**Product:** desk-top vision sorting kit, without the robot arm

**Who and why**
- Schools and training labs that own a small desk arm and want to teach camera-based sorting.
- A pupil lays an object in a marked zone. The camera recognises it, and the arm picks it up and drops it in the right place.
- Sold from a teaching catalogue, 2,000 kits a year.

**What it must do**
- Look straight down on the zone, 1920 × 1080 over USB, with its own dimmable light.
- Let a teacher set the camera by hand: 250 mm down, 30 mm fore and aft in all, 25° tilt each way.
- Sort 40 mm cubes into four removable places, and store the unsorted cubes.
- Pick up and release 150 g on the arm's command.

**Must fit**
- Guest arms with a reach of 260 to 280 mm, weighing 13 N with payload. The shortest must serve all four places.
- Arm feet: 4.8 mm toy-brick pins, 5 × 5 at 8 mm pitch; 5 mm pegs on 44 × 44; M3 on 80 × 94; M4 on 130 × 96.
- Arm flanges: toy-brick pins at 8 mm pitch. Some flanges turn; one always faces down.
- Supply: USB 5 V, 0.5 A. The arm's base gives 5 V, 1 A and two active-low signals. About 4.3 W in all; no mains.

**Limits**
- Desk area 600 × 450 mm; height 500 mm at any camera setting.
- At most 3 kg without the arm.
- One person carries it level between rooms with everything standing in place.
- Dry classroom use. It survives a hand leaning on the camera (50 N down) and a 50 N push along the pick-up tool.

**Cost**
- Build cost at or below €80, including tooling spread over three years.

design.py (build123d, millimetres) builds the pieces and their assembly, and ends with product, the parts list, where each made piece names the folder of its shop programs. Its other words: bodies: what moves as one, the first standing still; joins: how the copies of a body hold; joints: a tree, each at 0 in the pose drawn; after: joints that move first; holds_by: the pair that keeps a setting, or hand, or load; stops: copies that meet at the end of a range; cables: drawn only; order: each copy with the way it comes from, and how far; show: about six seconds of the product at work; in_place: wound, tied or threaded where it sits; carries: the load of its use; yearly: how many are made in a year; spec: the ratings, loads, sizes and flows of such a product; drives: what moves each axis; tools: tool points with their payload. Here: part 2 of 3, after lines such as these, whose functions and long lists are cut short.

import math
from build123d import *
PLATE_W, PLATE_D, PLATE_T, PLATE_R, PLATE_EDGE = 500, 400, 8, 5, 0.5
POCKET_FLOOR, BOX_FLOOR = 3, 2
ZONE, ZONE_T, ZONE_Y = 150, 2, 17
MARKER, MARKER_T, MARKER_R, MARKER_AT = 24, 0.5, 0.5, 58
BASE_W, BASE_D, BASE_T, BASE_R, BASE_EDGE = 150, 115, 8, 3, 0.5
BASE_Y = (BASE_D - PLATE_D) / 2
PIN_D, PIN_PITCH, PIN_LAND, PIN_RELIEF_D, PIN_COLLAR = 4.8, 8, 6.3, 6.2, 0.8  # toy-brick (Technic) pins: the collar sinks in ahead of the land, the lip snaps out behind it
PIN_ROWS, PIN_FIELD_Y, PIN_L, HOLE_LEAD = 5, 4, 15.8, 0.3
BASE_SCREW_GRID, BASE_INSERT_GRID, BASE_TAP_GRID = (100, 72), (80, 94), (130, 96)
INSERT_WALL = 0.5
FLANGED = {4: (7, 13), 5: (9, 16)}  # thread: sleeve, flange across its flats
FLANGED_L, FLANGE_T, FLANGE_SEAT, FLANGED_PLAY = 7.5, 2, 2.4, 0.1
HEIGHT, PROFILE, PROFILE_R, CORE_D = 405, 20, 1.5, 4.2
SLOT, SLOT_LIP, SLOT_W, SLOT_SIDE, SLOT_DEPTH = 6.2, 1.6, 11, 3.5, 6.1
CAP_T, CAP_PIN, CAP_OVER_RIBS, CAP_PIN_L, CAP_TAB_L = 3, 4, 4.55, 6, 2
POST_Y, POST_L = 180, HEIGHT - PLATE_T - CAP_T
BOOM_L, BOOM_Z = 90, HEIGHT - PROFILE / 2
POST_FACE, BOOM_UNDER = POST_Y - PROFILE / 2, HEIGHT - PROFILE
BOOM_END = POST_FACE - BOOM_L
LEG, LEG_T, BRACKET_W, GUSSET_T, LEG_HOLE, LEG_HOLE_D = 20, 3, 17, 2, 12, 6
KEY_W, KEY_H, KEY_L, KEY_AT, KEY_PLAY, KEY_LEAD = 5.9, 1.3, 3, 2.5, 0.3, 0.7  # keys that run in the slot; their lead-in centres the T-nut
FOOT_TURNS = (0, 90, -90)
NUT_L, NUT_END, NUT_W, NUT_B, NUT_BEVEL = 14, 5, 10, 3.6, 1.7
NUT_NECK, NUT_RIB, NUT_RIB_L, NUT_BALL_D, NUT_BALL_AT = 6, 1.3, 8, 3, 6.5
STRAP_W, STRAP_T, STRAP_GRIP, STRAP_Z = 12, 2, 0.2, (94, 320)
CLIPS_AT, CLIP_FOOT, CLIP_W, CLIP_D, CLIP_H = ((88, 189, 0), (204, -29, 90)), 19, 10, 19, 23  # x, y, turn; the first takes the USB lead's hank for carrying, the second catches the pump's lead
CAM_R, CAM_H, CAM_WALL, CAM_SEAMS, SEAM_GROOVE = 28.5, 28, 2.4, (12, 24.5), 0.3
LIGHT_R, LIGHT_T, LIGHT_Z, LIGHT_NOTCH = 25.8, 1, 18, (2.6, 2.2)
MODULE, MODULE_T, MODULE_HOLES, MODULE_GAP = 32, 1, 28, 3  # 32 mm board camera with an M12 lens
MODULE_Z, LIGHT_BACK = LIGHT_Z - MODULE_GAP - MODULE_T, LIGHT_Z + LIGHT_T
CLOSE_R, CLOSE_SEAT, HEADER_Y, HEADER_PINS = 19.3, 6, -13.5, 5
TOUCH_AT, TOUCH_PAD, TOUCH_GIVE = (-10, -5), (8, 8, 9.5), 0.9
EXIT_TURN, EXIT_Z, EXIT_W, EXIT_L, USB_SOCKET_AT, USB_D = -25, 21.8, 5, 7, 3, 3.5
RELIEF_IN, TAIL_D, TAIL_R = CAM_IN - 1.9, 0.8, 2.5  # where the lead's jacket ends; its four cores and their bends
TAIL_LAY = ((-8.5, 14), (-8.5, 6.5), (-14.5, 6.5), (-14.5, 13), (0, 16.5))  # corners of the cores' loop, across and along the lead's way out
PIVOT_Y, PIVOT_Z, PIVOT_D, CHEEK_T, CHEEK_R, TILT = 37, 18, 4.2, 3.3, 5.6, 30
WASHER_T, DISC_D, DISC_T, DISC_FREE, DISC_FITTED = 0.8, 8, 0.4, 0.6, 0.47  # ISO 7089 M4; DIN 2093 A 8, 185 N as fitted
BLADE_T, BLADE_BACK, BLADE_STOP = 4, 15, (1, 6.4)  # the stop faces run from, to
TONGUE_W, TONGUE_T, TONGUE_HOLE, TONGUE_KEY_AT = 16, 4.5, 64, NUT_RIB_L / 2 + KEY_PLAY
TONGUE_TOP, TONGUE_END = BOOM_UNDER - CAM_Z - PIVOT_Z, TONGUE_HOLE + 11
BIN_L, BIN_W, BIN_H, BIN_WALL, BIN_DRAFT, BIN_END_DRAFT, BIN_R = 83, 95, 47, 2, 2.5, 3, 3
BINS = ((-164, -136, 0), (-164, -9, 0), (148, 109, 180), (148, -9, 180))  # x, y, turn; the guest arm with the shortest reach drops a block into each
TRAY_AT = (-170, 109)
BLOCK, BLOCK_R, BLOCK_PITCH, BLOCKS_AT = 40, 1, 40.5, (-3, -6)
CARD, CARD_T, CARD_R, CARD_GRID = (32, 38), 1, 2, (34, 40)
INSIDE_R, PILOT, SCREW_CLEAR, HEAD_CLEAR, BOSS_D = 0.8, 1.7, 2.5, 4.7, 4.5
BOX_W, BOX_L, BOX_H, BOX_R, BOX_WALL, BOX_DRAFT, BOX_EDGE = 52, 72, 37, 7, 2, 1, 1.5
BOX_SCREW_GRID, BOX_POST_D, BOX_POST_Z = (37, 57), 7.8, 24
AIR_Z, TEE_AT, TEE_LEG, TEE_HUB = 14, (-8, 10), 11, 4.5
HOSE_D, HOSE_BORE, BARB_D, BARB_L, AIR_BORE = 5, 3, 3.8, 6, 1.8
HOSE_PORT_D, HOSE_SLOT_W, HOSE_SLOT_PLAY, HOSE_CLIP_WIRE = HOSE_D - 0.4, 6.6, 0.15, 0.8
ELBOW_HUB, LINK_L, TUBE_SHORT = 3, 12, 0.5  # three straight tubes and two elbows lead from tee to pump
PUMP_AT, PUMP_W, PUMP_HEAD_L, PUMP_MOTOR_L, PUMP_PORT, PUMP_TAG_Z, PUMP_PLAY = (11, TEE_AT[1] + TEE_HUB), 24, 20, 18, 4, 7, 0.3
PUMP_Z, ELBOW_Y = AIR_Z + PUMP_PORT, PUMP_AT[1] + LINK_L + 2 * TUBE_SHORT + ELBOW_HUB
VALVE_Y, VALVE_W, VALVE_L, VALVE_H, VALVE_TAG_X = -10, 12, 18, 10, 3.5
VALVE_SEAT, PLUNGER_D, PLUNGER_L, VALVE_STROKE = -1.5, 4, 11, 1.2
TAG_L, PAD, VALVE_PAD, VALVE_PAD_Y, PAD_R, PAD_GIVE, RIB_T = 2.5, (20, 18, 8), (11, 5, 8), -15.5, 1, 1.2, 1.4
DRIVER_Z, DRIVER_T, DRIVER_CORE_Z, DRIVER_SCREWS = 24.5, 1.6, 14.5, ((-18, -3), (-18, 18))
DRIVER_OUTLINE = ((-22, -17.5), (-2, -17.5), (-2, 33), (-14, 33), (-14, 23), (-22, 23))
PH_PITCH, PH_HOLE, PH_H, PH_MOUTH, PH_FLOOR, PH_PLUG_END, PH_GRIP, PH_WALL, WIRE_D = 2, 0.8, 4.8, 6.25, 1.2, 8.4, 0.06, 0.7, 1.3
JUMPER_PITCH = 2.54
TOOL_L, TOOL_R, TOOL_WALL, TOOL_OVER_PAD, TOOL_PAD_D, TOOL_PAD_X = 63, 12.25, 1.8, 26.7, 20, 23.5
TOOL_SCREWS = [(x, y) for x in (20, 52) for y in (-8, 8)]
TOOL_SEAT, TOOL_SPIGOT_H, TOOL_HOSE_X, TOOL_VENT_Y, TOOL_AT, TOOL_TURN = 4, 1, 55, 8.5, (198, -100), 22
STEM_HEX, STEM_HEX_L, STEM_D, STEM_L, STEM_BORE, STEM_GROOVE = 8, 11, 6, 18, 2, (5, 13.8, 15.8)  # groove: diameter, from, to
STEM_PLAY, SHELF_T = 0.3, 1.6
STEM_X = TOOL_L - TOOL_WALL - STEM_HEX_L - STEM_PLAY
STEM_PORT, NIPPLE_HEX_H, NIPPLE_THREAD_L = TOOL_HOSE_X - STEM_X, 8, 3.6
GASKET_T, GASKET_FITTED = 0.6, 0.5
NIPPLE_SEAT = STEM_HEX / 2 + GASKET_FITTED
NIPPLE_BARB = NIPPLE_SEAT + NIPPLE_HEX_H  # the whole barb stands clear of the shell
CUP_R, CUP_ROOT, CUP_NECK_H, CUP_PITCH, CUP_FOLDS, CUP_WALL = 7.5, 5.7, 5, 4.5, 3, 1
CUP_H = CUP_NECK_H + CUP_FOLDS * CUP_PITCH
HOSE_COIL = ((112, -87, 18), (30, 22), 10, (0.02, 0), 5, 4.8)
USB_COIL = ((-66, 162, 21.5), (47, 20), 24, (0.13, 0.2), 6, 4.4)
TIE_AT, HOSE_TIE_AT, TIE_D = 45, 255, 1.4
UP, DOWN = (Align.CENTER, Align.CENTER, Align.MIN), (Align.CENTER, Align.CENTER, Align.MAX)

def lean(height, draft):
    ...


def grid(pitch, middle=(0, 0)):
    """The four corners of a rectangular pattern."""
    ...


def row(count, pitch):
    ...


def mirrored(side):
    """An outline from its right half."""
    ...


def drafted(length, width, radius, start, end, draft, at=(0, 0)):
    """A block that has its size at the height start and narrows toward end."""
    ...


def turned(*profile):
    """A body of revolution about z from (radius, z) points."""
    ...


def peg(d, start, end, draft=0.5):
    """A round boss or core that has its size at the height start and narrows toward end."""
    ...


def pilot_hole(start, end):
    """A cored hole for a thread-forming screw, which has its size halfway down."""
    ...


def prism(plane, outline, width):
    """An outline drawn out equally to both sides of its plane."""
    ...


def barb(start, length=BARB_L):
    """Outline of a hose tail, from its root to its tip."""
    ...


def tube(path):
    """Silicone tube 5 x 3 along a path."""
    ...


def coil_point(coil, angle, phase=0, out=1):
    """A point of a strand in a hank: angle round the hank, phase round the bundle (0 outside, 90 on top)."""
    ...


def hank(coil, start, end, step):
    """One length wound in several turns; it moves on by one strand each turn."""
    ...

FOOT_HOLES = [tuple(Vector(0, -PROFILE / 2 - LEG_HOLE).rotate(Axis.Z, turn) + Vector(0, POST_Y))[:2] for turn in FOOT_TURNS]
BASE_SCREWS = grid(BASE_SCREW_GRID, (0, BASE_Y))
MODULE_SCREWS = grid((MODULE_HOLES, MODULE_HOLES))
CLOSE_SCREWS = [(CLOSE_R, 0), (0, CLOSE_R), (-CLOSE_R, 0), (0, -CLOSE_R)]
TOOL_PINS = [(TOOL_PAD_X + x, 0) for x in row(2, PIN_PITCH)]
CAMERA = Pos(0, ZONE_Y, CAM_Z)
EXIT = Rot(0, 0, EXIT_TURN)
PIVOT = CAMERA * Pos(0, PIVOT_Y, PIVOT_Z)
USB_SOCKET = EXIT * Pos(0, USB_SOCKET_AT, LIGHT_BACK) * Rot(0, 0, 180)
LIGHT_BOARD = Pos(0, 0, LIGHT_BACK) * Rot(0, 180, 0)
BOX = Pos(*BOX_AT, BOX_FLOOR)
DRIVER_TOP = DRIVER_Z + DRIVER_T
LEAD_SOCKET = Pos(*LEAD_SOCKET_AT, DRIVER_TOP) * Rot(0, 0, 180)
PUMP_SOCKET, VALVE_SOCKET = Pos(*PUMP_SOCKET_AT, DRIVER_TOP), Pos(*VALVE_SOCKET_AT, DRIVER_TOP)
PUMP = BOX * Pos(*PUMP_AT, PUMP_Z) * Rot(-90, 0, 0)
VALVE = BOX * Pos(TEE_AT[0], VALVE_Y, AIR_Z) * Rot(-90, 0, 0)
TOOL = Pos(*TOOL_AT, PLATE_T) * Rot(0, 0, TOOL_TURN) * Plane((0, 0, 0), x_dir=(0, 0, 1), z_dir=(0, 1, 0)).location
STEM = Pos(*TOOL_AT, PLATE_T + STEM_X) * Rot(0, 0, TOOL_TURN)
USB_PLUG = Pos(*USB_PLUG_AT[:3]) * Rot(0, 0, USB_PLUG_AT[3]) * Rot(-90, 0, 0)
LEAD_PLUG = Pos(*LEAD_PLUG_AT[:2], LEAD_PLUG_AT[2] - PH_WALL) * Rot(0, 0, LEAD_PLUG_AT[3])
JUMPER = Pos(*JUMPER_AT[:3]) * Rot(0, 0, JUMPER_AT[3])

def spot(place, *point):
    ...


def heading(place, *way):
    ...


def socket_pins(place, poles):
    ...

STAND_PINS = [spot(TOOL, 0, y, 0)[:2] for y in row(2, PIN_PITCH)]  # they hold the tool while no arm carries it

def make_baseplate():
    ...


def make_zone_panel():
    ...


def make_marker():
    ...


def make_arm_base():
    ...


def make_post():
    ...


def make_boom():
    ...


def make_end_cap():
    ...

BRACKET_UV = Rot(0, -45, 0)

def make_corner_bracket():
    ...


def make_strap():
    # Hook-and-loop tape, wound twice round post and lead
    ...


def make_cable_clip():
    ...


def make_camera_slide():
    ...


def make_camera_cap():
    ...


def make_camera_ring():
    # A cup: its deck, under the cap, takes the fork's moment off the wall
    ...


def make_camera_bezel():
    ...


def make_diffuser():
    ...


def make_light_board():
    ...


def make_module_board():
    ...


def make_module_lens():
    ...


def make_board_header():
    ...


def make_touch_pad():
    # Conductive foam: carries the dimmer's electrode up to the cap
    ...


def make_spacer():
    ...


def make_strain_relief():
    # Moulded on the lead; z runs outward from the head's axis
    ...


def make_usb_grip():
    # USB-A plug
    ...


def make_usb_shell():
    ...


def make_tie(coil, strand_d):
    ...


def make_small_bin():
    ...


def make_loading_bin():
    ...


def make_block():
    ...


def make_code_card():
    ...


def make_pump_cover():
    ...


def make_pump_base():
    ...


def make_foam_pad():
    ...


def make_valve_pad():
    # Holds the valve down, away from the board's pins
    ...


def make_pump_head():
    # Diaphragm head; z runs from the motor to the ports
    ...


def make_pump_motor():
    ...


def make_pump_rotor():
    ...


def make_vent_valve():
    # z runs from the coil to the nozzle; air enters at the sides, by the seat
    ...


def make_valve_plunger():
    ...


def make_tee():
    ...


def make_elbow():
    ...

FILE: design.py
def make_valve_tube():
    return tube(Edge.make_line((0, VALVE_Y + TUBE_SHORT), (0, TEE_AT[1] - TEE_HUB - TUBE_SHORT)))


def make_pump_tube():
    return tube(Edge.make_line((0, -LINK_L / 2), (0, LINK_L / 2)))


def make_hose_clip():
    # A sprung ring of wire with two ears; it nips the hose behind the barb
    radius = HOSE_D / 2 + HOSE_CLIP_WIRE / 2 - 0.2
    with BuildPart() as clip:
        Torus(radius, HOSE_CLIP_WIRE / 2)
        with PolarLocations(radius, 2, -20, 80):
            Cylinder(HOSE_CLIP_WIRE / 2 - 0.05, 2.5, rotation=(0, 90, 0), align=UP)
    return clip.part


def driver_outline():
    with BuildSketch() as outline:
        Polygon(*DRIVER_OUTLINE, align=None)
        fillet(outline.vertices(), 1)
    return outline.sketch


def make_driver_board():
    with BuildPart() as board:
        extrude(driver_outline(), amount=DRIVER_T)
        with Locations(*DRIVER_SCREWS):
            Hole(SCREW_CLEAR / 2)
        with Locations(*socket_pins(LEAD_SOCKET, 4), *socket_pins(PUMP_SOCKET, 2), *socket_pins(VALVE_SOCKET, 2)):
            Hole(PH_HOLE / 2)
    return board.part


def plug_nose(poles, grip=0):
    """The part of a plug that enters the socket, with its key."""
    with BuildPart() as nose:
        with Locations((0, -(PH_FLOOR + PH_PLUG_END) / 2, PH_H / 2)):
            Box(poles * PH_PITCH + 0.6 + grip, PH_PLUG_END - PH_FLOOR, PH_H - 2 * PH_WALL)
        with Locations((0, -(PH_FLOOR + PH_PLUG_END) / 2, PH_H - PH_WALL)):
            Box(1.2, PH_PLUG_END - PH_FLOOR, 0.4, align=UP)
    return nose.part


def make_socket(poles):
    # The origin lies on the board, amid the pins; the mouth faces -y
    with BuildPart() as socket:
        with Locations((0, (1.35 - PH_MOUTH) / 2, 0)):
            Box(poles * PH_PITCH + 1.9, PH_MOUTH + 1.35, PH_H, align=UP)
        add(plug_nose(poles), mode=Mode.SUBTRACT)
        with Locations(*[(x, 0) for x in row(poles, PH_PITCH)]):
            Cylinder(0.35, 3, align=DOWN)
    return socket.part


def make_plug(poles):
    with BuildPart() as plug:
        add(plug_nose(poles, PH_GRIP))
        with Locations((0, 0.5 - PH_PLUG_END, PH_WALL)):
            Box(poles * PH_PITCH + 1.8, 1, PH_H - PH_WALL, align=UP)  # finger flange
    return plug.part


def make_jumper_housing():
    # Four jumper pins for the arm's header; the wires enter at +y
    with BuildPart() as housing:
        Box(4 * JUMPER_PITCH, 14, JUMPER_PITCH, align=UP)
        with Locations(*[(x, -10, JUMPER_PITCH / 2) for x in row(4, JUMPER_PITCH)]):
            Box(0.64, 6, 0.64)
        with Locations(*[(x, -2, JUMPER_PITCH) for x in row(4, JUMPER_PITCH)]):
            Box(1.5, 3, 0.8, mode=Mode.SUBTRACT)
    return housing.part


# ---------------------------------------------------------------- suction tool

def tool_barrel(side, inset):
    """Half of the barrel, or of the room in it."""
    with BuildPart() as half:
        with Locations(Pos(TOOL_L / 2, 0, 0) * Rot(0, 90, 0)):
            Cylinder(TOOL_R - inset, TOOL_L - 2 * inset)
        if not inset:
            fillet(half.edges().filter_by(GeomType.CIRCLE), 0.7)
        add(drafted(TOOL_L - 2 * inset, 3 * TOOL_R, 0, 0, side * (TOOL_R + 1), 0.55, (TOOL_L / 2, 0)), mode=Mode.INTERSECT)
    return half.part


def tool_end_holes():
    """At the cup's end the stem's way through the wall, and a vent beside it; at the other end two holes for toy-brick pins."""
    with BuildPart() as holes:
        for y, d in ((0, STEM_D + STEM_PLAY), (TOOL_VENT_Y, 2.4)):
            with Locations(Pos(TOOL_L - TOOL_WALL / 2, y, 0) * Rot(0, 90, 0)):
                Cylinder(d / 2, TOOL_WALL + 0.6)
        collar, through = PIN_RELIEF_D / 2, PIN_COLLAR + PIN_LAND + 0.3
        for y in row(2, PIN_PITCH):  # they hold the tool in line with an arm's flange that faces down; outside the shell their core ends in a cone
            with Locations(Pos(0, y, 0) * Rot(0, 90, 0)):
                add(turned((0, -collar), (collar, -0.3), (collar, PIN_COLLAR), (PIN_D / 2, PIN_COLLAR), (PIN_D / 2, through), (0, through)))
    return holes.part


def tool_hose_hole():
    return Pos(TOOL_HOSE_X, 0) * peg(HOSE_D + 1.2, TOOL_R + 0.5, TOOL_R - 1.5 * TOOL_WALL, 2)


def tool_shelf(side):
    """Half of the bulkhead that takes the stem's thrust."""
    return drafted(SHELF_T, 2 * TOOL_R, 0, side * TOOL_R, 0, 0.55, (STEM_X - SHELF_T / 2 + lean(TOOL_R - STEM_HEX / 2, 0.55), 0))


def tool_pin_wall(side):
    """Half of the bulkhead that carries the tips of the pins in the tool's end; their lips snap out behind it."""
    return drafted(RIB_T, 2 * TOOL_R, 0, side * TOOL_R, 0, 0.55, (PIN_COLLAR + PIN_LAND - RIB_T / 2 + lean(TOOL_R - PIN_D / 2, 0.55), 0))


def make_tool_front():
    with BuildPart() as shell:
        add(tool_barrel(-1, 0))
        add(tool_barrel(-1, TOOL_WALL), mode=Mode.SUBTRACT)
        with BuildPart():
            with Locations(*TOOL_SCREWS):
                add(peg(HEAD_CLEAR + 2.1, -TOOL_R, 0))
            add(tool_shelf(-1))
            add(tool_pin_wall(-1))
            add(drafted(STEM_HEX_L + 2, RIB_T, 0, -TOOL_R, -(STEM_HEX + STEM_PLAY) / 2, 0.55, (STEM_X + STEM_HEX_L / 2, 0)))  # keeps the stem from turning
            add(tool_barrel(-1, TOOL_WALL / 2), mode=Mode.INTERSECT)
        with Locations(*TOOL_SCREWS):
            add(peg(HEAD_CLEAR, -TOOL_R, -TOOL_SEAT), mode=Mode.SUBTRACT)
            add(peg(BOSS_D, 0, -TOOL_SPIGOT_H - 0.1, 2), mode=Mode.SUBTRACT)  # takes the other shell's spigot
            Hole(SCREW_CLEAR / 2)
        add(tool_end_holes(), mode=Mode.SUBTRACT)
    return shell.part


TOOL_LAND_END = TOOL_OVER_PAD - TOOL_R - PIN_COLLAR - PIN_LAND


def make_tool_back():
    face = TOOL_OVER_PAD - TOOL_R
    with BuildPart() as shell:
        add(tool_barrel(1, 0))
        with Locations((TOOL_PAD_X, 0)):
            add(peg(TOOL_PAD_D + 0.2, TOOL_R / 2 - 0.5, face, 1))
        add(tool_barrel(1, TOOL_WALL), mode=Mode.SUBTRACT)
        with BuildPart():
            with Locations(*TOOL_SCREWS):
                add(peg(BOSS_D + 0.5, TOOL_R, 0))
            add(drafted(2 * PIN_PITCH - 0.2, PIN_PITCH - 0.2, 3.7, TOOL_R, TOOL_LAND_END, 1, (TOOL_PAD_X, 0)))
            add(tool_shelf(1))
            add(tool_pin_wall(1))
            add(tool_barrel(1, TOOL_WALL / 2), mode=Mode.INTERSECT)
        with Locations(*TOOL_SCREWS):
            add(peg(BOSS_D - 0.2, 0, -TOOL_SPIGOT_H, 2))
            add(pilot_hole(-TOOL_SPIGOT_H, 6.6), mode=Mode.SUBTRACT)
        with Locations(*TOOL_PINS):  # for toy-brick pins
            add(peg(PIN_RELIEF_D, face, face - PIN_COLLAR), mode=Mode.SUBTRACT)
            add(peg(PIN_D + lean(PIN_LAND, 0.5), face - PIN_COLLAR, TOOL_LAND_END), mode=Mode.SUBTRACT)
        with Locations(*[(TOOL_PAD_X, y) for y in row(2, TOOL_PAD_D - 7.4)]):  # cored where the pad is thickest
            add(drafted(7, 3.2, 1.4, face, face - 3.5, 1), mode=Mode.SUBTRACT)
        add(tool_hose_hole(), mode=Mode.SUBTRACT)
        add(tool_end_holes(), mode=Mode.SUBTRACT)
    return shell.part


STEM_BORE_END, STEM_PORT_DEPTH, STEM_THREAD_DEPTH, STEM_LEAD = STEM_PORT - 2, 5.5, 4, 0.5


def make_air_stem():
    groove_d, groove_from, groove_to = STEM_GROOVE
    with BuildPart() as stem:
        with BuildSketch():
            RegularPolygon(STEM_HEX / 2, 6, major_radius=False)
        extrude(amount=STEM_HEX_L)
        add(turned((0, STEM_HEX_L), (STEM_D / 2, STEM_HEX_L), (STEM_D / 2, groove_from), (groove_d / 2, groove_from), (groove_d / 2, groove_to), (STEM_D / 2, groove_to),
                   (STEM_D / 2, STEM_L - STEM_LEAD), (STEM_D / 2 - STEM_LEAD, STEM_L), (0, STEM_L)))
        add(turned((0, STEM_L), (STEM_BORE / 2, STEM_L), (STEM_BORE / 2, STEM_BORE_END), (0, STEM_BORE_END - 0.3 * STEM_BORE)), mode=Mode.SUBTRACT)
        with Locations(Pos(0, STEM_HEX / 2, STEM_PORT) * Rot(90, 0, 0)):  # tapped M3 for the hose nipple
            add(turned((0, 0), (1.5, 0), (1.5, STEM_THREAD_DEPTH), (1.25, STEM_THREAD_DEPTH), (1.25, STEM_PORT_DEPTH), (0, STEM_PORT_DEPTH + 0.75)), mode=Mode.SUBTRACT)
    return stem.part


def make_hose_nipple():
    with BuildPart() as nipple:
        with BuildSketch():
            RegularPolygon(2.5, 6, major_radius=False)
        extrude(amount=NIPPLE_HEX_H)
        add(turned((0, -NIPPLE_THREAD_L), (1.5, -NIPPLE_THREAD_L), (1.5, NIPPLE_HEX_H), *barb(NIPPLE_HEX_H)[1:], (0, NIPPLE_HEX_H + BARB_L)))
        Hole(0.75)
    return nipple.part


def make_gasket():
    return turned((1.5, -GASKET_T / 2), (2.3, -GASKET_T / 2), (2.3, GASKET_T / 2), (1.5, GASKET_T / 2))


def cup_folds(inset):
    return [(r - inset, CUP_NECK_H + (k + share) * CUP_PITCH) for k in range(CUP_FOLDS) for r, share in ((CUP_ROOT, 0.5), (CUP_R, 1))]


def cup_room():
    """Outline of the cup's inside, from the neck to the lip; a bead sits in the stem's groove."""
    groove_d, groove_from, groove_to = STEM_GROOVE
    shift, grip = STEM_X - TOOL_L, 0.2
    neck, bead = STEM_D / 2 - grip, groove_d / 2 - grip
    return [(neck, 0), (neck, groove_from + shift), (bead, groove_from + shift + 0.3), (bead, groove_to + shift - 0.3), (neck, groove_to + shift), (neck, CUP_NECK_H + 0.4), *cup_folds(CUP_WALL)]


def make_suction_cup():
    with BuildPart() as cup:
        with BuildSketch(Plane.XZ) as section:
            Polygon(*cup_room(), *reversed(cup_folds(0)), (CUP_R, CUP_NECK_H - 0.2), (CUP_R, 2), (CUP_ROOT, 0), align=None)
            fillet(section.vertices().filter_by(lambda v: CUP_NECK_H + 1 < v.Y < CUP_H - 1), 0.7)
            fillet(section.vertices().filter_by(lambda v: v.X > CUP_R - 0.01 and v.Y < CUP_NECK_H), 1)
        revolve(axis=Axis.Z)
    return cup.part


def make_tool_pin():
    # Toy-brick pin, its sprung lips drawn flush; the middle of its collar lies on z = 0
    bore, shaft, collar, end = 1.6, PIN_D / 2, PIN_RELIEF_D / 2 - 0.05, PIN_L / 2
    return turned((bore, -end), (shaft, -end), (shaft, -PIN_COLLAR), (collar, -PIN_COLLAR), (collar, PIN_COLLAR), (shaft, PIN_COLLAR), (shaft, end), (bore, end))


def hose_path():
    start, wall = spot(BOX, TEE_AT[0] - TEE_HUB - TUBE_SHORT, TEE_AT[1], AIR_Z), spot(BOX, -BOX_W / 2 - 2, TEE_AT[1], AIR_Z)
    shell, end = spot(TOOL, TOOL_HOSE_X, 0, NIPPLE_BARB + BARB_L), spot(TOOL, TOOL_HOSE_X, 0, NIPPLE_BARB + TUBE_SHORT)
    lay = [(94, -138, 14), (83, -126, 15), (80, -110, 19.5), *hank(HOSE_COIL, 180, -1410, -30), (143, -69, 25), (156, -70, 34), (168, -70, 46), (181, -71, 58)]
    curve, lengths = Spline(wall, *lay, shell, tangents=((-1, 0, 0), heading(TOOL, 0, 0, -1)), tangent_scalars=(1, 1)), 16
    return Wire([Edge.make_line(start, wall), *[curve.trim(k / lengths, (k + 1) / lengths) for k in range(lengths)], Edge.make_line(shell, end)])


def make_hose():
    return tube(hose_path())


# ---------------------------------------------------------------- standard fasteners

def socket_screw(head, d, length, key, key_depth):
    top = max(z for _, z in head)
    with BuildPart() as screw:
        add(turned((0, top), *head, (d / 2, 0.12 * d - length), (0.38 * d, -length), (0, -length)))
        with BuildSketch(Plane.XY.offset(top)):
            RegularPolygon(key / 2, 6, major_radius=False)
        extrude(amount=-key_depth, mode=Mode.SUBTRACT)
    return screw.part


def make_button_screw(length):
    return socket_screw([(1.9, 2.75), (3.3, 2.1), (4.3, 1.1), (4.75, 0.4), (4.75, 0), (2.5, 0)], 5, length, 3, 1.9)


def make_base_screw():
    return socket_screw([(4.48, 0), (2, -2.48)], 4, 14, 2.5, 1.7)


def make_pivot_screw():
    return socket_screw([(3.15, 4), (3.5, 3.6), (3.5, 0), (2, 0)], 4, 20, 3, 2.2)


def make_tapping_screw(length):
    with BuildPart() as screw:
        add(turned((0, 1.8), (1.4, 1.8), (2.1, 1.05), (2.1, 0), (1.1, 0), (1.1, 1.75 - length), (0.2, -length), (0, -length)))
        with Locations((0, 0, 1.8)):
            Box(2.2, 0.5, 1, align=DOWN, mode=Mode.SUBTRACT)
            Box(0.5, 2.2, 1, align=DOWN, mode=Mode.SUBTRACT)
    return screw.part


def make_insert(d, length):
    return turned((d / 2, 0), (d / 2 + INSERT_WALL, 0), (d / 2 + INSERT_WALL, -length), (d / 2, -length))


def make_flanged_insert(thread):
    # Its flange bears on z = 0
    sleeve, flats = FLANGED[thread]
    top = FLANGED_L - FLANGE_T
    with BuildPart() as insert:
        with BuildSketch():
            RegularPolygon(flats / 2, 6, major_radius=False)
        extrude(amount=-FLANGE_T)
        add(turned((0, 0), (sleeve / 2, 0), (sleeve / 2, top - HOLE_LEAD), (sleeve / 2 - HOLE_LEAD, top), (0, top)))
        Hole(thread / 2)
    return insert.part


def make_washer():
    return turned((2.15, 0), (4.5, 0), (4.5, WASHER_T), (2.15, WASHER_T))


def make_disc_spring():
    # Unloaded; its outer edge stands on z = 0
    return turned((DISC_D / 2, 0), (DISC_D / 2, DISC_T), (PIVOT_D / 2, DISC_FREE), (PIVOT_D / 2, DISC_FREE - DISC_T))


def make_lock_nut():
    with BuildPart() as nut:
        with BuildSketch():
            RegularPolygon(7 / 2, 6, major_radius=False)
        extrude(amount=3.2)
        add(turned((0, 3.2), (3.3, 3.2), (2.8, 5), (0, 5)))
        Hole(2)
    return nut.part


def make_t_nut():
    # Its shoulders bear on z = 0; the slot runs along x
    side = [(NUT_W / 2, 0), (NUT_W / 2, NUT_BEVEL - NUT_B), (NUT_W / 2 - NUT_BEVEL, -NUT_B)]
    with BuildPart() as nut:
        add(prism(Plane.YZ.offset(NUT_L / 2 - NUT_END), mirrored(side), NUT_L))
        Box(NUT_RIB_L, NUT_NECK, NUT_RIB, align=UP)
        with Locations((NUT_BALL_AT, 0, NUT_BALL_D / 2 + SLOT_LIP - SLOT_DEPTH)):
            Sphere(NUT_BALL_D / 2)  # sprung: it presses on the slot's floor, so the nut stays where it is put
        Hole(5 / 2)
    return nut.part


# ---------------------------------------------------------------- assembly

def on_face(origin, normal, along):
    return Plane(origin, x_dir=along, z_dir=normal).location


# Each bracket's heel: x along the leg that lies on the plate or under the boom, z along the leg on the post
FEET = [Pos(0, POST_Y, PLATE_T) * Rot(0, 0, turn) * on_face((0, -PROFILE / 2, 0), (0, 0, 1), (0, -1, 0)) for turn in FOOT_TURNS]
KNEE = on_face((0, POST_FACE, BOOM_UNDER), (0, 0, -1), (0, -1, 0))
# Each clamped spot of a slot: on the profile's face, z outward, x along the slot
POST_CLAMPS = [heel * on_face((0, 0, LEG_HOLE), (1, 0, 0), (0, 0, 1)) for heel in (*FEET, KNEE)]
CLAMPS = [*POST_CLAMPS, KNEE * Pos(LEG_HOLE, 0, 0)]
SLIDE_CLAMP = PIVOT * on_face((0, TONGUE_HOLE, TONGUE_TOP), (0, 0, -1), (0, 1, 0))
FLIP, FORK = Rot(180, 0, 0), BLADE_T / 2 + CHEEK_T
# The tilt screw's seats, z outward: its head lies on the right; on the left the nut presses two disc springs between two washers
HEAD_SEAT, SPRING_SEAT = (PIVOT * Rot(0, side * 90, 0) * Pos(0, 0, FORK) for side in (1, -1))
SPRING_MIDDLE = SPRING_SEAT * Pos(0, 0, WASHER_T + DISC_FITTED)
NUT_SEAT = SPRING_MIDDLE * Pos(0, 0, DISC_FITTED)
BIN_PLACES = [Pos(x, y, POCKET_FLOOR) * Rot(0, 0, turn) for x, y, turn in BINS]
TRAY = Pos(*TRAY_AT, POCKET_FLOOR)
BLOCK_PLACES = [TRAY * Pos(x, y, BIN_WALL) for x, y in grid((BLOCK_PITCH, BLOCK_PITCH), BLOCKS_AT)]
AIR_LINE, LINK_Y = BOX * Pos(0, 0, AIR_Z), PUMP_AT[1] + TUBE_SHORT + LINK_L / 2
ELBOWS = [Pos(TEE_AT[0], ELBOW_Y), Pos(PUMP_AT[0], ELBOW_Y) * Rot(0, 0, -90)]
LINKS = [Pos(TEE_AT[0], LINK_Y), Pos((TEE_AT[0] + PUMP_AT[0]) / 2, ELBOW_Y) * Rot(0, 0, 90), Pos(PUMP_AT[0], LINK_Y)]
HOSE_CLIPS = [AIR_LINE * Pos(TEE_AT[0] - TEE_LEG + 4.3, TEE_AT[1]) * Rot(0, -90, 0), TOOL * Pos(TOOL_HOSE_X, 0, NIPPLE_BARB + BARB_L - 4.3) * Rot(0, 0, 180)]


def round_hank(coil, angle):
    before, here, after = (Vector(coil_point(coil, angle + step, out=0)) for step in (-1, 0, 1))
    return Plane(here, z_dir=after - before).location


if __name__ == "__main__":
    bracket, cap, t_nut, strap, small_bin, block = make_corner_bracket(), make_end_cap(), make_t_nut(), make_strap(), make_small_bin(), make_block()
    short_screw, long_screw, base_screw = make_button_screw(8), make_button_screw(10), make_base_screw()
    tapping, long_tapping, washer, spacer = make_tapping_screw(9.5), make_tapping_screw(19), make_washer(), make_spacer()
    disc, elbow, link, hose_clip = make_disc_spring(), make_elbow(), make_pump_tube(), make_hose_clip()
    cable_clip, tool_pin = make_cable_clip(), make_tool_pin()
    insert_m3, insert_m4, insert_m5, marker, card = make_insert(3, 6), make_flanged_insert(4), make_flanged_insert(5), make_marker(), make_code_card()
    socket_4, plug_4, socket_2, plug_2 = make_socket(4), make_plug(4), make_socket(2), make_plug(2)
    assembly = Compound(children=[
        Location() * make_baseplate(),  # Baseplate-1
        *[Pos(x, y, FLANGE_SEAT) * insert_m4 for x, y in BASE_SCREWS],  # Insert M4
        *[Pos(x, y, FLANGE_SEAT) * insert_m5 for x, y in FOOT_HOLES],  # Insert M5
        Pos(0, BASE_Y, PLATE_T) * make_arm_base(),  # Arm base-1
        *[Pos(x, y, PLATE_T + BASE_T) * insert_m3 for x, y in grid(BASE_INSERT_GRID, (0, BASE_Y))],  # Insert M3
        *[Pos(x, y, PLATE_T + BASE_T) * base_screw for x, y in BASE_SCREWS],  # Base screw
        Pos(0, ZONE_Y, POCKET_FLOOR) * make_zone_panel(),  # Zone panel-1
        *[Pos(side * MARKER_AT, ZONE_Y + side * MARKER_AT, POCKET_FLOOR + ZONE_T) * marker for side in (-1, 1)],  # Marker
        *[Pos(x, y, PLATE_T) * Rot(0, 0, turn) * cable_clip for x, y, turn in CLIPS_AT],  # Cable clip
        *[Pos(x, y, PLATE_T) * tool_pin for x, y in STAND_PINS],  # Tool pin
        Pos(0, POST_Y, PLATE_T) * make_post(),  # Post-1
        Pos(0, POST_FACE, BOOM_Z) * Rot(90, 0, 0) * make_boom(),  # Boom-1
        Pos(0, POST_Y, PLATE_T + POST_L) * cap,  # End cap-1
        Pos(0, BOOM_END, BOOM_Z) * Rot(90, 0, 0) * cap,  # End cap-2
        *[heel * BRACKET_UV.inverse() * bracket for heel in (*FEET, KNEE)],  # Corner bracket
        *[clamp * Pos(0, 0, -SLOT_LIP) * t_nut for clamp in (*CLAMPS, SLIDE_CLAMP)],  # T-nut
        *[clamp * Pos(0, 0, LEG_T) * short_screw for clamp in CLAMPS],  # Bracket screw
        *[Pos(x, y, PLATE_T + LEG_T) * long_screw for x, y in FOOT_HOLES],  # Foot screw
        *[Pos(0, POST_Y, z) * strap for z in STRAP_Z],  # Strap
        PIVOT * make_camera_slide(),  # Camera slide-1
        SLIDE_CLAMP * Pos(0, 0, TONGUE_T) * long_screw,  # Slide screw-1
        *[seat * washer for seat in (HEAD_SEAT, SPRING_SEAT, NUT_SEAT)],  # Pivot washer
        *[SPRING_MIDDLE * way * Pos(0, 0, -DISC_FREE) * disc for way in (Location(), FLIP)],  # Pivot spring
        HEAD_SEAT * Pos(0, 0, WASHER_T) * make_pivot_screw(),  # Pivot screw-1
        NUT_SEAT * Pos(0, 0, WASHER_T) * make_lock_nut(),  # Pivot nut-1
        CAMERA * make_camera_cap(),  # Camera cap-1
        CAMERA * make_camera_ring(),  # Camera ring-1
        CAMERA * make_camera_bezel(),  # Camera bezel-1
        CAMERA * make_diffuser(),  # Diffuser-1
        CAMERA * LIGHT_BOARD * make_light_board(),  # Light board-1
        CAMERA * Pos(*TOUCH_AT, LIGHT_BACK - TOUCH_GIVE) * make_touch_pad(),  # Touch pad-1
        CAMERA * Pos(0, HEADER_Y, LIGHT_Z - MODULE_GAP) * make_board_header(),  # Board header-1
        CAMERA * Pos(0, 0, MODULE_Z) * make_module_board(),  # Camera module-1
        CAMERA * Pos(0, 0, MODULE_Z) * make_module_lens(),  # Camera lens-1
        *[CAMERA * Pos(x, y, LIGHT_Z - MODULE_GAP) * spacer for x, y in MODULE_SCREWS],  # Spacer
        *[CAMERA * Pos(x, y, MODULE_Z) * FLIP * tapping for x, y in MODULE_SCREWS],  # Module screw
        *[CAMERA * Pos(x, y, CLOSE_SEAT) * FLIP * long_tapping for x, y in CLOSE_SCREWS],  # Camera screw
        CAMERA * USB_SOCKET * socket_4,  # Camera socket-1
        CAMERA * USB_SOCKET * plug_4,  # Camera plug-1
        CAMERA * EXIT * Pos(0, 0, EXIT_Z) * Rot(-90, 0, 0) * make_strain_relief(),  # Strain relief-1
        USB_PLUG * make_usb_grip(),  # USB plug grip-1
        USB_PLUG * make_usb_shell(),  # USB plug shell-1
        round_hank(USB_COIL, TIE_AT) * make_tie(USB_COIL, USB_D),  # Twist tie-1
        *[place * small_bin for place in BIN_PLACES],  # Small bin
        TRAY * make_loading_bin(),  # Loading bin-1
        BLOCK_PLACES[0] * block,  # Red block-1
        BLOCK_PLACES[1] * block,  # Green block-1
        BLOCK_PLACES[2] * block,  # Blue block-1
        BLOCK_PLACES[3] * block,  # Yellow block-1
        *[BIN_PLACES[1] * Pos(x, y, BIN_WALL) * card for x, y in grid(CARD_GRID)],  # Code card
        BOX * make_pump_base(),  # Pump base-1
        BOX * make_pump_cover(),  # Pump cover-1
        *[BOX * Pos(x, y, BOX_POST_Z - BOX_WALL) * FLIP * tapping for x, y in grid(BOX_SCREW_GRID)],  # Box screw
        PUMP * make_pump_head(),  # Pump head-1
        PUMP * make_pump_motor(),  # Pump motor-1
        PUMP * make_pump_rotor(),  # Pump rotor-1
        BOX * Pos(PUMP_AT[0], PUMP_AT[1] - PUMP_HEAD_L / 2, PUMP_Z + PUMP_W / 2 - PAD_GIVE) * make_foam_pad(),  # Foam pad-1
        VALVE * make_vent_valve(),  # Vent valve-1
        VALVE * make_valve_plunger(),  # Valve plunger-1
        BOX * Pos(TEE_AT[0], VALVE_PAD_Y, AIR_Z + VALVE_H / 2 - PAD_GIVE) * make_valve_pad(),  # Valve pad-1
        AIR_LINE * Pos(*TEE_AT) * make_tee(),  # Tee-1
        AIR_LINE * Pos(TEE_AT[0], 0) * make_valve_tube(),  # Valve tube-1
        *[AIR_LINE * place * elbow for place in ELBOWS],  # Elbow
        *[AIR_LINE * place * link for place in LINKS],  # Pump tube
        BOX * Pos(0, 0, DRIVER_Z) * make_driver_board(),  # Driver board-1
        *[BOX * Pos(x, y, DRIVER_TOP) * tapping for x, y in DRIVER_SCREWS],  # Board screw
        BOX * LEAD_SOCKET * socket_4,  # Lead socket-1
        *[BOX * place * socket_2 for place in (PUMP_SOCKET, VALVE_SOCKET)],  # Load socket
        *[BOX * place * plug_2 for place in (PUMP_SOCKET, VALVE_SOCKET)],  # Load plug
        LEAD_PLUG * plug_4,  # Lead plug-1
        JUMPER * make_jumper_housing(),  # Jumper plug-1
        TOOL * make_tool_back(),  # Tool back-1
        TOOL * make_tool_front(),  # Tool front-1
        *[TOOL * Pos(x, y, -TOOL_SEAT) * FLIP * tapping for x, y in TOOL_SCREWS],  # Tool screw
        STEM * make_air_stem(),  # Air stem-1
        TOOL * Pos(TOOL_HOSE_X, 0, NIPPLE_SEAT - GASKET_FITTED / 2) * make_gasket(),  # Nipple gasket-1
        TOOL * Pos(TOOL_HOSE_X, 0, NIPPLE_SEAT) * make_hose_nipple(),  # Hose nipple-1
        Pos(*TOOL_AT, PLATE_T + TOOL_L) * make_suction_cup(),  # Suction cup-1
        Location() * make_hose(),  # Hose-1
        *[place * hose_clip for place in HOSE_CLIPS],  # Hose clip
        round_hank(HOSE_COIL, HOSE_TIE_AT) * make_tie(HOSE_COIL, HOSE_D),  # Hose tie-1
    ])

# ---------------------------------------------------------------- product

def copies(name, *numbers):
    return [f"{name}-{n}" for n in numbers or (1,)]


def made(folder, material, finish, **more):
    return {"folder": folder, "material": material, "finish": finish, **more}


def bought(name, material, finish, grams, **more):
    return {"bought": name, "material": material, "finish": finish, "grams": grams, **more}


def thread(male, d, pitch, start, end):
    return {"male": male, "d": d, "pitch": pitch, "from": start, "to": end}


def put(names, way, travel):
    return {"put": names, "from": list(way), "travel": travel}


def wires(socket, poles, colours, route, end, body="frame", d=WIRE_D):
    """Side-by-side wires from a plug; route and end give each wire's further points from its number."""
    return [{"d": d, "finish": f"{colour} plastic",
             "through": [[body, spot(socket, x, -PH_PLUG_END, PH_H / 2), heading(socket, 0, -1, 0)], *[[body, point] for point in route(k)], [body, *end(k)]]}
            for k, (x, colour) in enumerate(zip(row(poles, PH_PITCH), colours))]


def tail_point(k, share):
    """A point of a USB core's loop under the deck; the four leave their plug side by side and come to lie one above the other."""
    x, y, z = spot(EXIT.inverse() * USB_SOCKET, row(4, PH_PITCH)[k], -PH_PLUG_END, PH_H / 2)
    at = FilletPolyline((x, y), (x, TAIL_LAY[0][1]), *TAIL_LAY, (0, RELIEF_IN), radius=TAIL_R) @ share
    return spot(CAMERA * EXIT, at.X, at.Y, z + (EXIT_Z + row(4, TAIL_D)[k] - z) * min(1, 5 * share))


FOUR = (1, 2, 3, 4)
ABOVE, BELOW, FRONT, REAR, LEFT, RIGHT = (0, 0, 1), (0, 0, -1), (0, -1, 0), (0, 1, 0), (-1, 0, 0), (1, 0, 0)
FOOT_WAYS = [heading(heel, 1, 0, 0) for heel in FEET]
TOOL_FRONT, TOOL_BACK = heading(TOOL, 0, 0, -1), heading(TOOL, 0, 0, 1)
EXIT_WAY = heading(EXIT, 0, 1, 0)

LOW_STRAP_DROP = PLATE_T + LEG - STRAP_Z[0]
HIGH_STRAP_DROP = PLATE_T + LEG + STRAP_W - STRAP_Z[1]
BOOM_RANGE = [PLATE_T + LEG + 2 * STRAP_W - (BOOM_UNDER - LEG), PLATE_T + POST_L - (BOOM_UNDER - KEY_AT)]
PIVOT_AT = spot(PIVOT, 0, 0, 0)
REACH_RANGE = [BOOM_END - (PIVOT_AT[1] + TONGUE_HOLE - TONGUE_KEY_AT - KEY_L), BOOM_END - CAP_T - (PIVOT_AT[1] + BLADE_BACK)]
LEAD_X = (PROFILE + USB_D) / 2
LEAD_LAY = [(237, -108, 12, -1.4, 0.6), (221, -84, 12, -0.4, 1.4), (207, -60, 20, 0, 1.5), (204, -40, 21.5, 0, 1.5), (204, -18, 21.5, 0, 1.5),
            (208, -3, 19, 0, 1.5), (222, -3, 13, 0.3, 1.4), (233, -22, 10, 1.6, 0.3)]  # x, y, z, and the step from wire to wire in x and z

CAMERA_PARTS = [*copies("Camera cap"), *copies("Camera ring"), *copies("Camera bezel"), *copies("Diffuser"), *copies("Light board"), *copies("Board header"),
                *copies("Camera module"), *copies("Camera lens"), *copies("Spacer", *FOUR), *copies("Module screw", *FOUR), *copies("Camera screw", *FOUR),
                *copies("Camera socket"), *copies("Camera plug"), *copies("Strain relief"), *copies("Touch pad"),
                *copies("Pivot washer", 1, 2, 3), *copies("Pivot spring", 1, 2), *copies("Pivot screw"), *copies("Pivot nut")]
BLOCKS = ["Red block-1", "Green block-1", "Blue block-1", "Yellow block-1"]
CAMERA_UNIT = "USB board camera 32 x 32, 2 MP, 1920 x 1080, M12 lens 2.8 mm, 5 V 90 mA"
PUMP_UNIT = "micro diaphragm vacuum pump with brushed motor, 5 V 1.5 W, -50 kPa, 1.2 l/min"
VALVE_UNIT = "miniature solenoid air valve, normally closed, spring return, 5 V 1 W"
USB_UNIT = "USB plug, USB-A, moulded on a 3.5 mm cable, 2 A"
TUBE = "silicone tube 5 x 3"

product = {
    "name": "AI vision sorting kit",
    "yearly": 2000,
    "pieces": {
        "Baseplate": made("baseplate", "acrylic", "#262628 plastic"),
        "Zone panel": made("zone_panel", "acrylic", "white plastic"),
        "Marker": made("marker", "PET", "#38383c plastic"),
        "Arm base": made("arm_base", "acetal (POM)", "#3c3d40 plastic"),
        "Post": made("post", "aluminium 6063-T6", "black anodised"),
        "Boom": made("boom", "aluminium 6063-T6", "black anodised"),
        "Camera slide": made("camera_slide", "PA6-GF30", "black plastic"),
        "Camera cap": made("camera_cap", "ABS", "#2a2a2c plastic"),
        "Camera ring": made("camera_ring", "ABS", "#2a2a2c plastic"),
        "Camera bezel": made("camera_bezel", "ABS", "#2a2a2c plastic"),
        "Diffuser": made("diffuser", "PC", "translucent white"),
        "Light board": made("light_board", "FR4", "white plastic"),
        "Red block": made("block", "beech", "red paint"),
        "Green block": made("block", "beech", "#12a870 paint"),
        "Blue block": made("block", "beech", "blue paint"),
        "Yellow block": made("block", "beech", "#f0d820 paint"),
        "Code card": made("code_card", "card", "white card"),
        "Pump base": made("pump_base", "ABS", "white plastic"),
        "Pump cover": made("pump_cover", "ABS", "white plastic"),
        "Foam pad": made("foam_pad", "foam", "black foam"),
        "Valve pad": made("valve_pad", "foam", "black foam"),
        "Driver board": made("driver_board", "FR4", "green plastic"),
        "Tool front": made("tool_front", "ABS", "white plastic"),
        "Tool back": made("tool_back", "ABS", "white plastic"),
        "Air stem": made("air_stem", "brass C360", "brass", threads=[thread(False, 3, 0.5, [0, STEM_HEX / 2, STEM_PORT], [0, STEM_HEX / 2 - STEM_THREAD_DEPTH, STEM_PORT])]),
        "End cap": bought("end cap for profile 20 x 20, slot 6, push-in", "ABS", "black plastic", 1.4),
        "Corner bracket": bought("corner bracket 20 x 20 x 17 for profile 20, slot 6, die-cast", "aluminium A380", "black paint", 6.5),
        "Small bin": bought("stacking parts bin for louvred panels, 93 x 102 x 47", "PP", "black plastic", 41),
        "Loading bin": bought("stacking parts bin for louvred panels, 118 x 110 x 57", "PP", "black plastic", 57),
        "Suction cup": bought("bellows suction cup 15 mm, 2.5 folds, silicone, push-on for a 6 mm stem, 6 N", "silicone", "#f4f4f0 rubber", 1.5),
        "Insert M3": {"bought": "INSERT M3x6"},
        **{f"Insert M{d}": bought(f"flanged threaded insert M{d} x {FLANGED_L}, sleeve {FLANGED[d][0]}, hexagon flange {FLANGED[d][1]}, brass", "brass", "brass", grams,
                                  threads=[thread(False, d, pitch, [0, 0, FLANGED_L - FLANGE_T], [0, 0, -FLANGE_T])]) for d, pitch, grams in ((4, 0.7, 3.5), (5, 0.8, 5.5))},
        "Base screw": {"bought": "ISO10642 M4x14", "finish": "blackened steel"},
        "Bracket screw": {"bought": "ISO7380 M5x8", "finish": "blackened steel"},
        "Foot screw": {"bought": "ISO7380 M5x10", "finish": "blackened steel"},
        "Slide screw": {"bought": "ISO7380 M5x10", "finish": "blackened steel"},
        "Pivot screw": {"bought": "ISO4762 M4x20", "finish": "blackened steel"},
        "Pivot washer": {"bought": "ISO7089 M4"},
        "Pivot spring": bought("disc spring DIN 2093 A, 8 x 4.2 x 0.4, 210 N", "spring steel 51CrV4", "phosphated, dark grey", 0.11, flexible=True),
        "Pivot nut": {"bought": "ISO10511 M4"},
        "Module screw": {"bought": "TAPPING 2.2x9.5"},
        "Camera screw": {"bought": "TAPPING 2.2x19"},
        "Box screw": {"bought": "TAPPING 2.2x9.5"},
        "Board screw": {"bought": "TAPPING 2.2x9.5"},
        "Tool screw": {"bought": "TAPPING 2.2x9.5"},
        "T-nut": bought("T-slot nut for profile 20, slot 6, M5, slide-in with sprung ball, steel", "mild steel", "zinc steel", 3.4, threads=[thread(False, 5, 0.8, [0, 0, NUT_RIB], [0, 0, -NUT_B])]),
        "Spacer": bought("round spacer M2.5 x 3, bore 2.7, outside 5, nylon", "PA6", "white plastic", 0.05),
        "Strap": bought("hook-and-loop cable strap 12 x 200", "fabric", "black fabric", 1.2),
        "Cable clip": bought("self-adhesive ratchet cable clip 19 x 19", "PA6", "black plastic", 2.5),
        "Tool pin": bought("toy-brick pin 4.8 x 16, with collar", "ABS", "black plastic", 0.2),
        "Twist tie": bought("twist tie 2 x 100", "PVC", "white plastic", 0.3, flexible=True),
        "Hose tie": bought("twist tie 2 x 100", "PVC", "white plastic", 0.3, flexible=True),
        "Touch pad": bought("conductive foam pad for touch keys, self-adhesive, 8 x 8 x 9.5", "foam", "grey foam", 0.1),
        "Camera module": bought(CAMERA_UNIT, "FR4", "black plastic", 4),
        "Camera lens": bought(CAMERA_UNIT, "PC", "black plastic", 5),
        "Board header": bought("pin header 1x5, 2 mm pitch, 3 mm stack", "PA6", "black plastic", 0.2),
        "Camera socket": bought("JST PH socket S4B-PH-K, 4 poles, 2 A", "PA6", "white plastic", 0.3),
        "Camera plug": bought("JST PH plug PHR-4, 4 poles, 2 A", "PA6", "white plastic", 0.2),
        "Strain relief": bought("strain relief, moulded on a 3.5 mm cable", "PVC", "black rubber", 0.4),
        "USB plug grip": bought(USB_UNIT, "PVC", "black plastic", 5),
        "USB plug shell": bought(USB_UNIT, "stainless steel 304", "nickel", 1.3),
        "Pump head": bought(PUMP_UNIT, "ABS", "white plastic", 10),
        "Pump motor": bought(PUMP_UNIT, "mild steel", "zinc steel", 19),
        "Pump rotor": bought(PUMP_UNIT, "mild steel", "copper", 8),
        "Vent valve": bought(VALVE_UNIT, "mild steel", "zinc steel", 7),
        "Valve plunger": bought(VALVE_UNIT, "stainless steel 430", "steel", 1),
        "Tee": bought("barbed tee for 3 mm bore", "PP", "white plastic", 0.3),
        "Elbow": bought("barbed elbow for 3 mm bore", "PP", "white plastic", 0.2),
        "Hose clip": bought("wire spring hose clip for 5 mm tube, wire 0.8", "stainless spring steel 301", "steel", 0.1, flexible=True),
        "Valve tube": bought(f"{TUBE}, 14.5 long", "silicone", "white rubber", 0.2, tube=HOSE_D),
        "Pump tube": bought(f"{TUBE}, {LINK_L} long", "silicone", "white rubber", 0.2, tube=HOSE_D),
        "Hose": bought(f"{TUBE}, 0.9 m long", "silicone", "#f0eee6 rubber", 14, tube=HOSE_D),
        "Hose nipple": bought("hose barb fitting M3, hose 3 mm, straight, long hexagon, brass", "brass", "nickel", 1.8, threads=[thread(True, 3, 0.5, [0, 0, 0], [0, 0, -NIPPLE_THREAD_L])]),
        "Nipple gasket": bought("flat gasket for M3, 3 x 4.6 x 0.6, NBR", "rubber", "black rubber", 0.01),
        "Lead socket": bought("JST PH socket S4B-PH-K, 4 poles, 2 A", "PA6", "white plastic", 0.3),
        "Lead plug": bought("JST PH plug PHR-4, 4 poles, 2 A", "PA6", "white plastic", 0.2),
        "Load socket": bought("JST PH socket S2B-PH-K, 2 poles, 2 A", "PA6", "white plastic", 0.2),
        "Load plug": bought("JST PH plug PHR-2, 2 poles, 2 A", "PA6", "white plastic", 0.1),
        "Jumper plug": bought("jumper pin plug 1x4, 2.54 mm pitch, 2 A", "PA6", "black plastic", 0.6),
    },
    "bodies": {
        "frame": ["Baseplate-1"],
        "lower strap": ["Strap-1"],
        "upper strap": ["Strap-2"],
        "boom": ["Boom-1", "End cap-2", "Corner bracket-4", *copies("T-nut", 4, 5), *copies("Bracket screw", 4, 5)],
        "slide": ["Camera slide-1", "Slide screw-1", "T-nut-6"],
        "camera": CAMERA_PARTS,
        "pump rotor": ["Pump rotor-1"],
        "plunger": ["Valve plunger-1"],
    },
    "joins": [
        # A drop of epoxy keeps the plate's inserts in until their screws are fitted; the arm base's are knurled and melted in; the tool's pins are glued in for good; markers, clips and pads are self-adhesive
        *[[insert, "Baseplate-1", "glue"] for insert in copies("Insert M4", *FOUR) + copies("Insert M5", 1, 2, 3)],
        *[[insert, "Arm base-1", "press"] for insert in copies("Insert M3", *FOUR)],
        *[[marker, "Zone panel-1", "glue"] for marker in copies("Marker", 1, 2)],
        *[[fixed, "Baseplate-1", "glue"] for fixed in copies("Cable clip", 1, 2) + copies("Tool pin", 1, 2)],
        *[[shell, pin, "press"] for shell in ("Tool back-1", "Tool front-1") for pin in copies("Tool pin", 1, 2)],
        ["End cap-1", "Post-1", "press"],
        ["End cap-2", "Boom-1", "press"],
        ["Camera lens-1", "Camera module-1", "glue"],
        ["Board header-1", "Light board-1", "solder"],
        ["Board header-1", "Camera module-1", "solder"],
        ["Camera socket-1", "Light board-1", "solder"],
        ["Camera plug-1", "Camera socket-1", "press"],
        ["Touch pad-1", "Light board-1", "glue"],
        *[[socket, "Driver board-1", "solder"] for socket in ["Lead socket-1", *copies("Load socket", 1, 2)]],
        *[[f"Load plug-{n}", f"Load socket-{n}", "press"] for n in (1, 2)],
        ["Foam pad-1", "Pump head-1", "glue"],
        ["Valve pad-1", "Vent valve-1", "glue"],
        *[[hose, tail, "press"] for hose, tails in (("Valve tube-1", ("Vent valve-1", "Tee-1")), ("Pump tube-1", ("Tee-1", "Elbow-1")), ("Pump tube-2", ("Elbow-1", "Elbow-2")),
                                                    ("Pump tube-3", ("Elbow-2", "Pump head-1")), ("Hose-1", ("Tee-1", "Hose nipple-1"))) for tail in tails],
        *[[clip, "Hose-1", "clamp"] for clip in copies("Hose clip", 1, 2)],
        ["Hose tie-1", "Hose-1", "tie"],
        ["Suction cup-1", "Air stem-1", "press"],
        *[[loose, "Baseplate-1", "rests"] for loose in ("Zone panel-1", *copies("Small bin", *FOUR), "Loading bin-1", "Pump base-1", "Tool back-1", "Lead plug-1", "Jumper plug-1")],
        *[[block, "Loading bin-1", "rests"] for block in BLOCKS],
        *[[card, "Small bin-2", "rests"] for card in copies("Code card", *FOUR)],
    ],
    "joints": [
        {"name": "boom height", "type": "slide", "on": "frame", "moves": "boom", "at": [0, POST_FACE, BOOM_UNDER - LEG_HOLE], "axis": ABOVE, "range": BOOM_RANGE,
         "after": {"lower strap": LOW_STRAP_DROP, "upper strap": HIGH_STRAP_DROP}, "holds_by": ["Corner bracket-4", "Post-1"]},
        {"name": "camera reach", "type": "slide", "on": "boom", "moves": "slide", "at": spot(SLIDE_CLAMP, 0, 0, 0), "axis": REAR, "range": REACH_RANGE, "holds_by": ["Camera slide-1", "Boom-1"]},
        {"name": "camera tilt", "type": "hinge", "on": "slide", "moves": "camera", "at": PIVOT_AT, "axis": RIGHT, "range": [-TILT, TILT], "holds_by": ["Camera ring-1", "Camera slide-1"]},
        {"name": "lower strap", "type": "slide", "on": "frame", "moves": "lower strap", "at": [0, POST_Y, STRAP_Z[0]], "axis": ABOVE,
         "range": [LOW_STRAP_DROP, STRAP_Z[1] - STRAP_Z[0] - STRAP_W], "holds_by": ["Strap-1", "Post-1"]},
        {"name": "upper strap", "type": "slide", "on": "frame", "moves": "upper strap", "at": [0, POST_Y, STRAP_Z[1]], "axis": ABOVE,
         "range": [HIGH_STRAP_DROP, BOOM_UNDER - LEG - STRAP_Z[1] - STRAP_W], "after": {"lower strap": LOW_STRAP_DROP}, "holds_by": ["Strap-2", "Post-1"]},
        {"name": "pump", "type": "hinge", "on": "frame", "moves": "pump rotor", "at": spot(PUMP, 0, 0, -PUMP_HEAD_L), "axis": REAR},
        {"name": "vent", "type": "slide", "on": "frame", "moves": "plunger", "at": spot(VALVE, 0, 0, VALVE_SEAT), "axis": FRONT, "range": [0, VALVE_STROKE]},
    ],
    # The stand's three axes are set by hand (M5 clamps at 2 N m; the disc springs give the tilt 0.35 N m of friction); the controller moves only the pump and its vent valve.
    "drives": [
        {"joint": "pump", "by": ["Pump motor-1", "Pump rotor-1"], "rated": 0.0015, "peak": 0.005, "speed": 27000},
        {"joint": "vent", "by": ["Vent valve-1", "Valve plunger-1"], "rated": 0.5, "peak": 0.8, "speed": 100},
    ],
    # With a cap prised out, boom and slide run right out of their slots; the straps are unwound or pushed along
    "stops": [
        {"joint": "boom height", "at": BOOM_RANGE[1], "between": ["Corner bracket-4", "End cap-1"]},
        {"joint": "boom height", "at": BOOM_RANGE[0], "between": ["Corner bracket-4", "Strap-2"]},
        *[{"joint": "camera reach", "at": end, "between": ["Camera slide-1", "End cap-2"]} for end in REACH_RANGE],
        *[{"joint": "camera tilt", "at": end, "between": ["Camera ring-1", "Camera slide-1"]} for end in (-TILT, TILT)],
    ],
    # Supply rails. There is no mains part and no stop button: the guest arm and the computer switch everything.
    # - USB 5 V, 0.5 A, from the computer, by the USB lead to J1 of the light board: camera module 90 mA through header J2,
    #   and sixteen LEDs, 0.28 A, by Q1, which the board's touch dimmer U1 drives: a tap on the cap's dish switches them, a long touch dims them.
    # - Arm 5 V, 1 A, from the arm's base, by the four-wire lead to J1 of the driver board, with the two active-low signals:
    #   pump motor 0.3 A (0.9 A at start) by Q2 and J2, vent valve 0.2 A by Q4 and J3, each on its own pair of wires.
    "cables": [
        # The USB lead slips through its straps and is paid out of the hank as boom and camera are set
        {"d": USB_D, "finish": "black rubber", "through": [
            ["camera", spot(CAMERA * EXIT, 0, RELIEF_IN, EXIT_Z), EXIT_WAY],
            ["camera", spot(CAMERA * EXIT, 0, CAM_R + EXIT_L + 1, EXIT_Z), EXIT_WAY],
            ["boom", (18, 100, 384)], ["boom", (14, 158, 358)],
            ["boom", (LEAD_X, POST_Y, STRAP_Z[1] + STRAP_W), BELOW], ["boom", (LEAD_X, POST_Y, STRAP_Z[1]), BELOW], ["boom", (8, POST_Y, STRAP_Z[1] - 18), BELOW],
            ["frame", (8, POST_Y, STRAP_Z[0] + 30), BELOW], ["frame", (LEAD_X, POST_Y, STRAP_Z[0] + STRAP_W), BELOW], ["frame", (LEAD_X, POST_Y, STRAP_Z[0]), BELOW],
            ["frame", (13.5, 188, 74)], ["frame", (8, 196, 52)], ["frame", (-8, 203, 35)],
            *[["frame", point] for point in hank(USB_COIL, 45, 1890, 30)],
            ["frame", spot(USB_PLUG, 0, 0, -28), heading(USB_PLUG, 0, 0, 1)]]},
        # Inside the head its cores lie in a slack loop, so that they are plugged in with the boards out of the ring. From pin 1 of J1: black ground, green D+, white D-, red 5 V
        *wires(CAMERA * USB_SOCKET, 4, ("black", "green", "white", "red"), lambda k: [tail_point(k, n / 25) for n in range(1, 25)],
               lambda k: (tail_point(k, 1), EXIT_WAY), "camera", TAIL_D),
        # The pump's lead, one wire to a contact, lies ready in its clip until an arm is fitted: its keyed plug goes into the socket in the box's rear window, its jumper pins into the arm
        # From pin 1 of J1: black ground, red 5 V, yellow pump, white vent
        *wires(LEAD_PLUG, 4, ("black", "red", "yellow", "white"),
               lambda k: [(x + sideways * (k - 1.5), y, z + upward * (k - 1.5)) for x, y, z, sideways, upward in LEAD_LAY],
               lambda k: (spot(JUMPER, row(4, JUMPER_PITCH)[k], 7, JUMPER_PITCH / 2), heading(JUMPER, 0, -1, 0))),
        *wires(BOX * PUMP_SOCKET, 2, ("black", "red"), lambda k: [spot(BOX, 1 + k, -31 + 2 * k, 14 + 11 * k)],
               lambda k: (spot(PUMP, 0, (1 - 2 * k) * PUMP_TAG_Z, -PUMP_HEAD_L - PUMP_MOTOR_L - TAG_L), REAR)),
        *wires(BOX * VALVE_SOCKET, 2, ("black", "red"), lambda k: [spot(BOX, -11.5 + 4 * k, -29, 26)],
               lambda k: (spot(VALVE, (2 * k - 1) * VALVE_TAG_X, -VALVE_H / 2 + 1.25, -VALVE_L - 1), BELOW)),
    ],
    "order": [
        {"put": ["Baseplate-1"]},
        put(copies("Insert M4", *FOUR) + copies("Insert M5", 1, 2, 3), BELOW, 10),
        put(["Arm base-1"], ABOVE, 15),
        put(copies("Insert M3", *FOUR), ABOVE, 10),
        put(copies("Base screw", *FOUR), ABOVE, 20),
        {"group": "stand", "steps": [
            {"put": ["Post-1"]},
            put(copies("T-nut", 1, 2, 3), BELOW, 25),
            *[put([f"{name}-{n + 1}"], way, 25) for n, way in enumerate(FOOT_WAYS) for name in ("Corner bracket", "Bracket screw")]]},
        put(["@stand"], ABOVE, 20),
        put(copies("Foot screw", 1, 2, 3), ABOVE, 30),
        {"group": "arm", "steps": [
            {"put": ["Boom-1"]},
            put(["T-nut-5"], REAR, 25),
            put(["T-nut-6"], FRONT, 55),
            put(["End cap-2"], FRONT, 10),
            put(["Corner bracket-4"], BELOW, 10),
            put(["Bracket screw-5"], BELOW, 30)]},
        put(["T-nut-4"], ABOVE, 45),
        put(["@arm"], FRONT, 20),
        put(["Bracket screw-4"], FRONT, 30),
        put(["End cap-1"], ABOVE, 10),
        {"group": "boards", "steps": [
            {"put": ["Light board-1"]},
            put(["Camera socket-1", "Touch pad-1"], ABOVE, 6),
            put(["Board header-1"], BELOW, 6),
            put(copies("Spacer", *FOUR), BELOW, 6),
            put(["Camera module-1", "Camera lens-1"], BELOW, 8),
            put(["Camera plug-1"], EXIT_WAY, 25)]},
        {"group": "head", "steps": [
            {"put": ["Camera ring-1"]},
            put(["@boards"], BELOW, 15),  # the lead's plug is first threaded down through the deck's slot; its slack is tucked under the deck
            put(["Strain relief-1"], ABOVE, 10),
            put(["Camera cap-1"], ABOVE, 12),
            put(copies("Module screw", *FOUR), BELOW, 25),
            put(["Camera bezel-1"], BELOW, 20),
            put(["Diffuser-1"], BELOW, 25),
            put(copies("Camera screw", *FOUR), BELOW, 30),
            put(["Camera slide-1"], REAR, 20),
            put(["Pivot washer-1"], RIGHT, 4),
            put(["Pivot screw-1"], RIGHT, 25),
            *[put([name], LEFT, 9) for name in ("Pivot washer-2", "Pivot spring-1", "Pivot spring-2", "Pivot washer-3", "Pivot nut-1")]]},
        put(["@head"], BELOW, 30),
        put(["Slide screw-1"], BELOW, 20),
        {"put": copies("Strap", 1, 2), "in_place": "wound"},
        put(["USB plug grip-1", "USB plug shell-1"], ABOVE, 20),  # one lead with the strain relief and the camera's plug, so it comes with the head
        {"put": ["Twist tie-1"], "in_place": "tied"},
        put(copies("Cable clip", 1, 2), ABOVE, 10),
        put(copies("Tool pin", 1, 2), ABOVE, 10),
        put(["Zone panel-1"], ABOVE, 15),
        put(copies("Marker", 1, 2), ABOVE, 10),
        put(copies("Small bin", *FOUR), ABOVE, 60),
        put(["Loading bin-1"], ABOVE, 70),
        put(BLOCKS, ABOVE, 70),
        put(copies("Code card", *FOUR), ABOVE, 60),
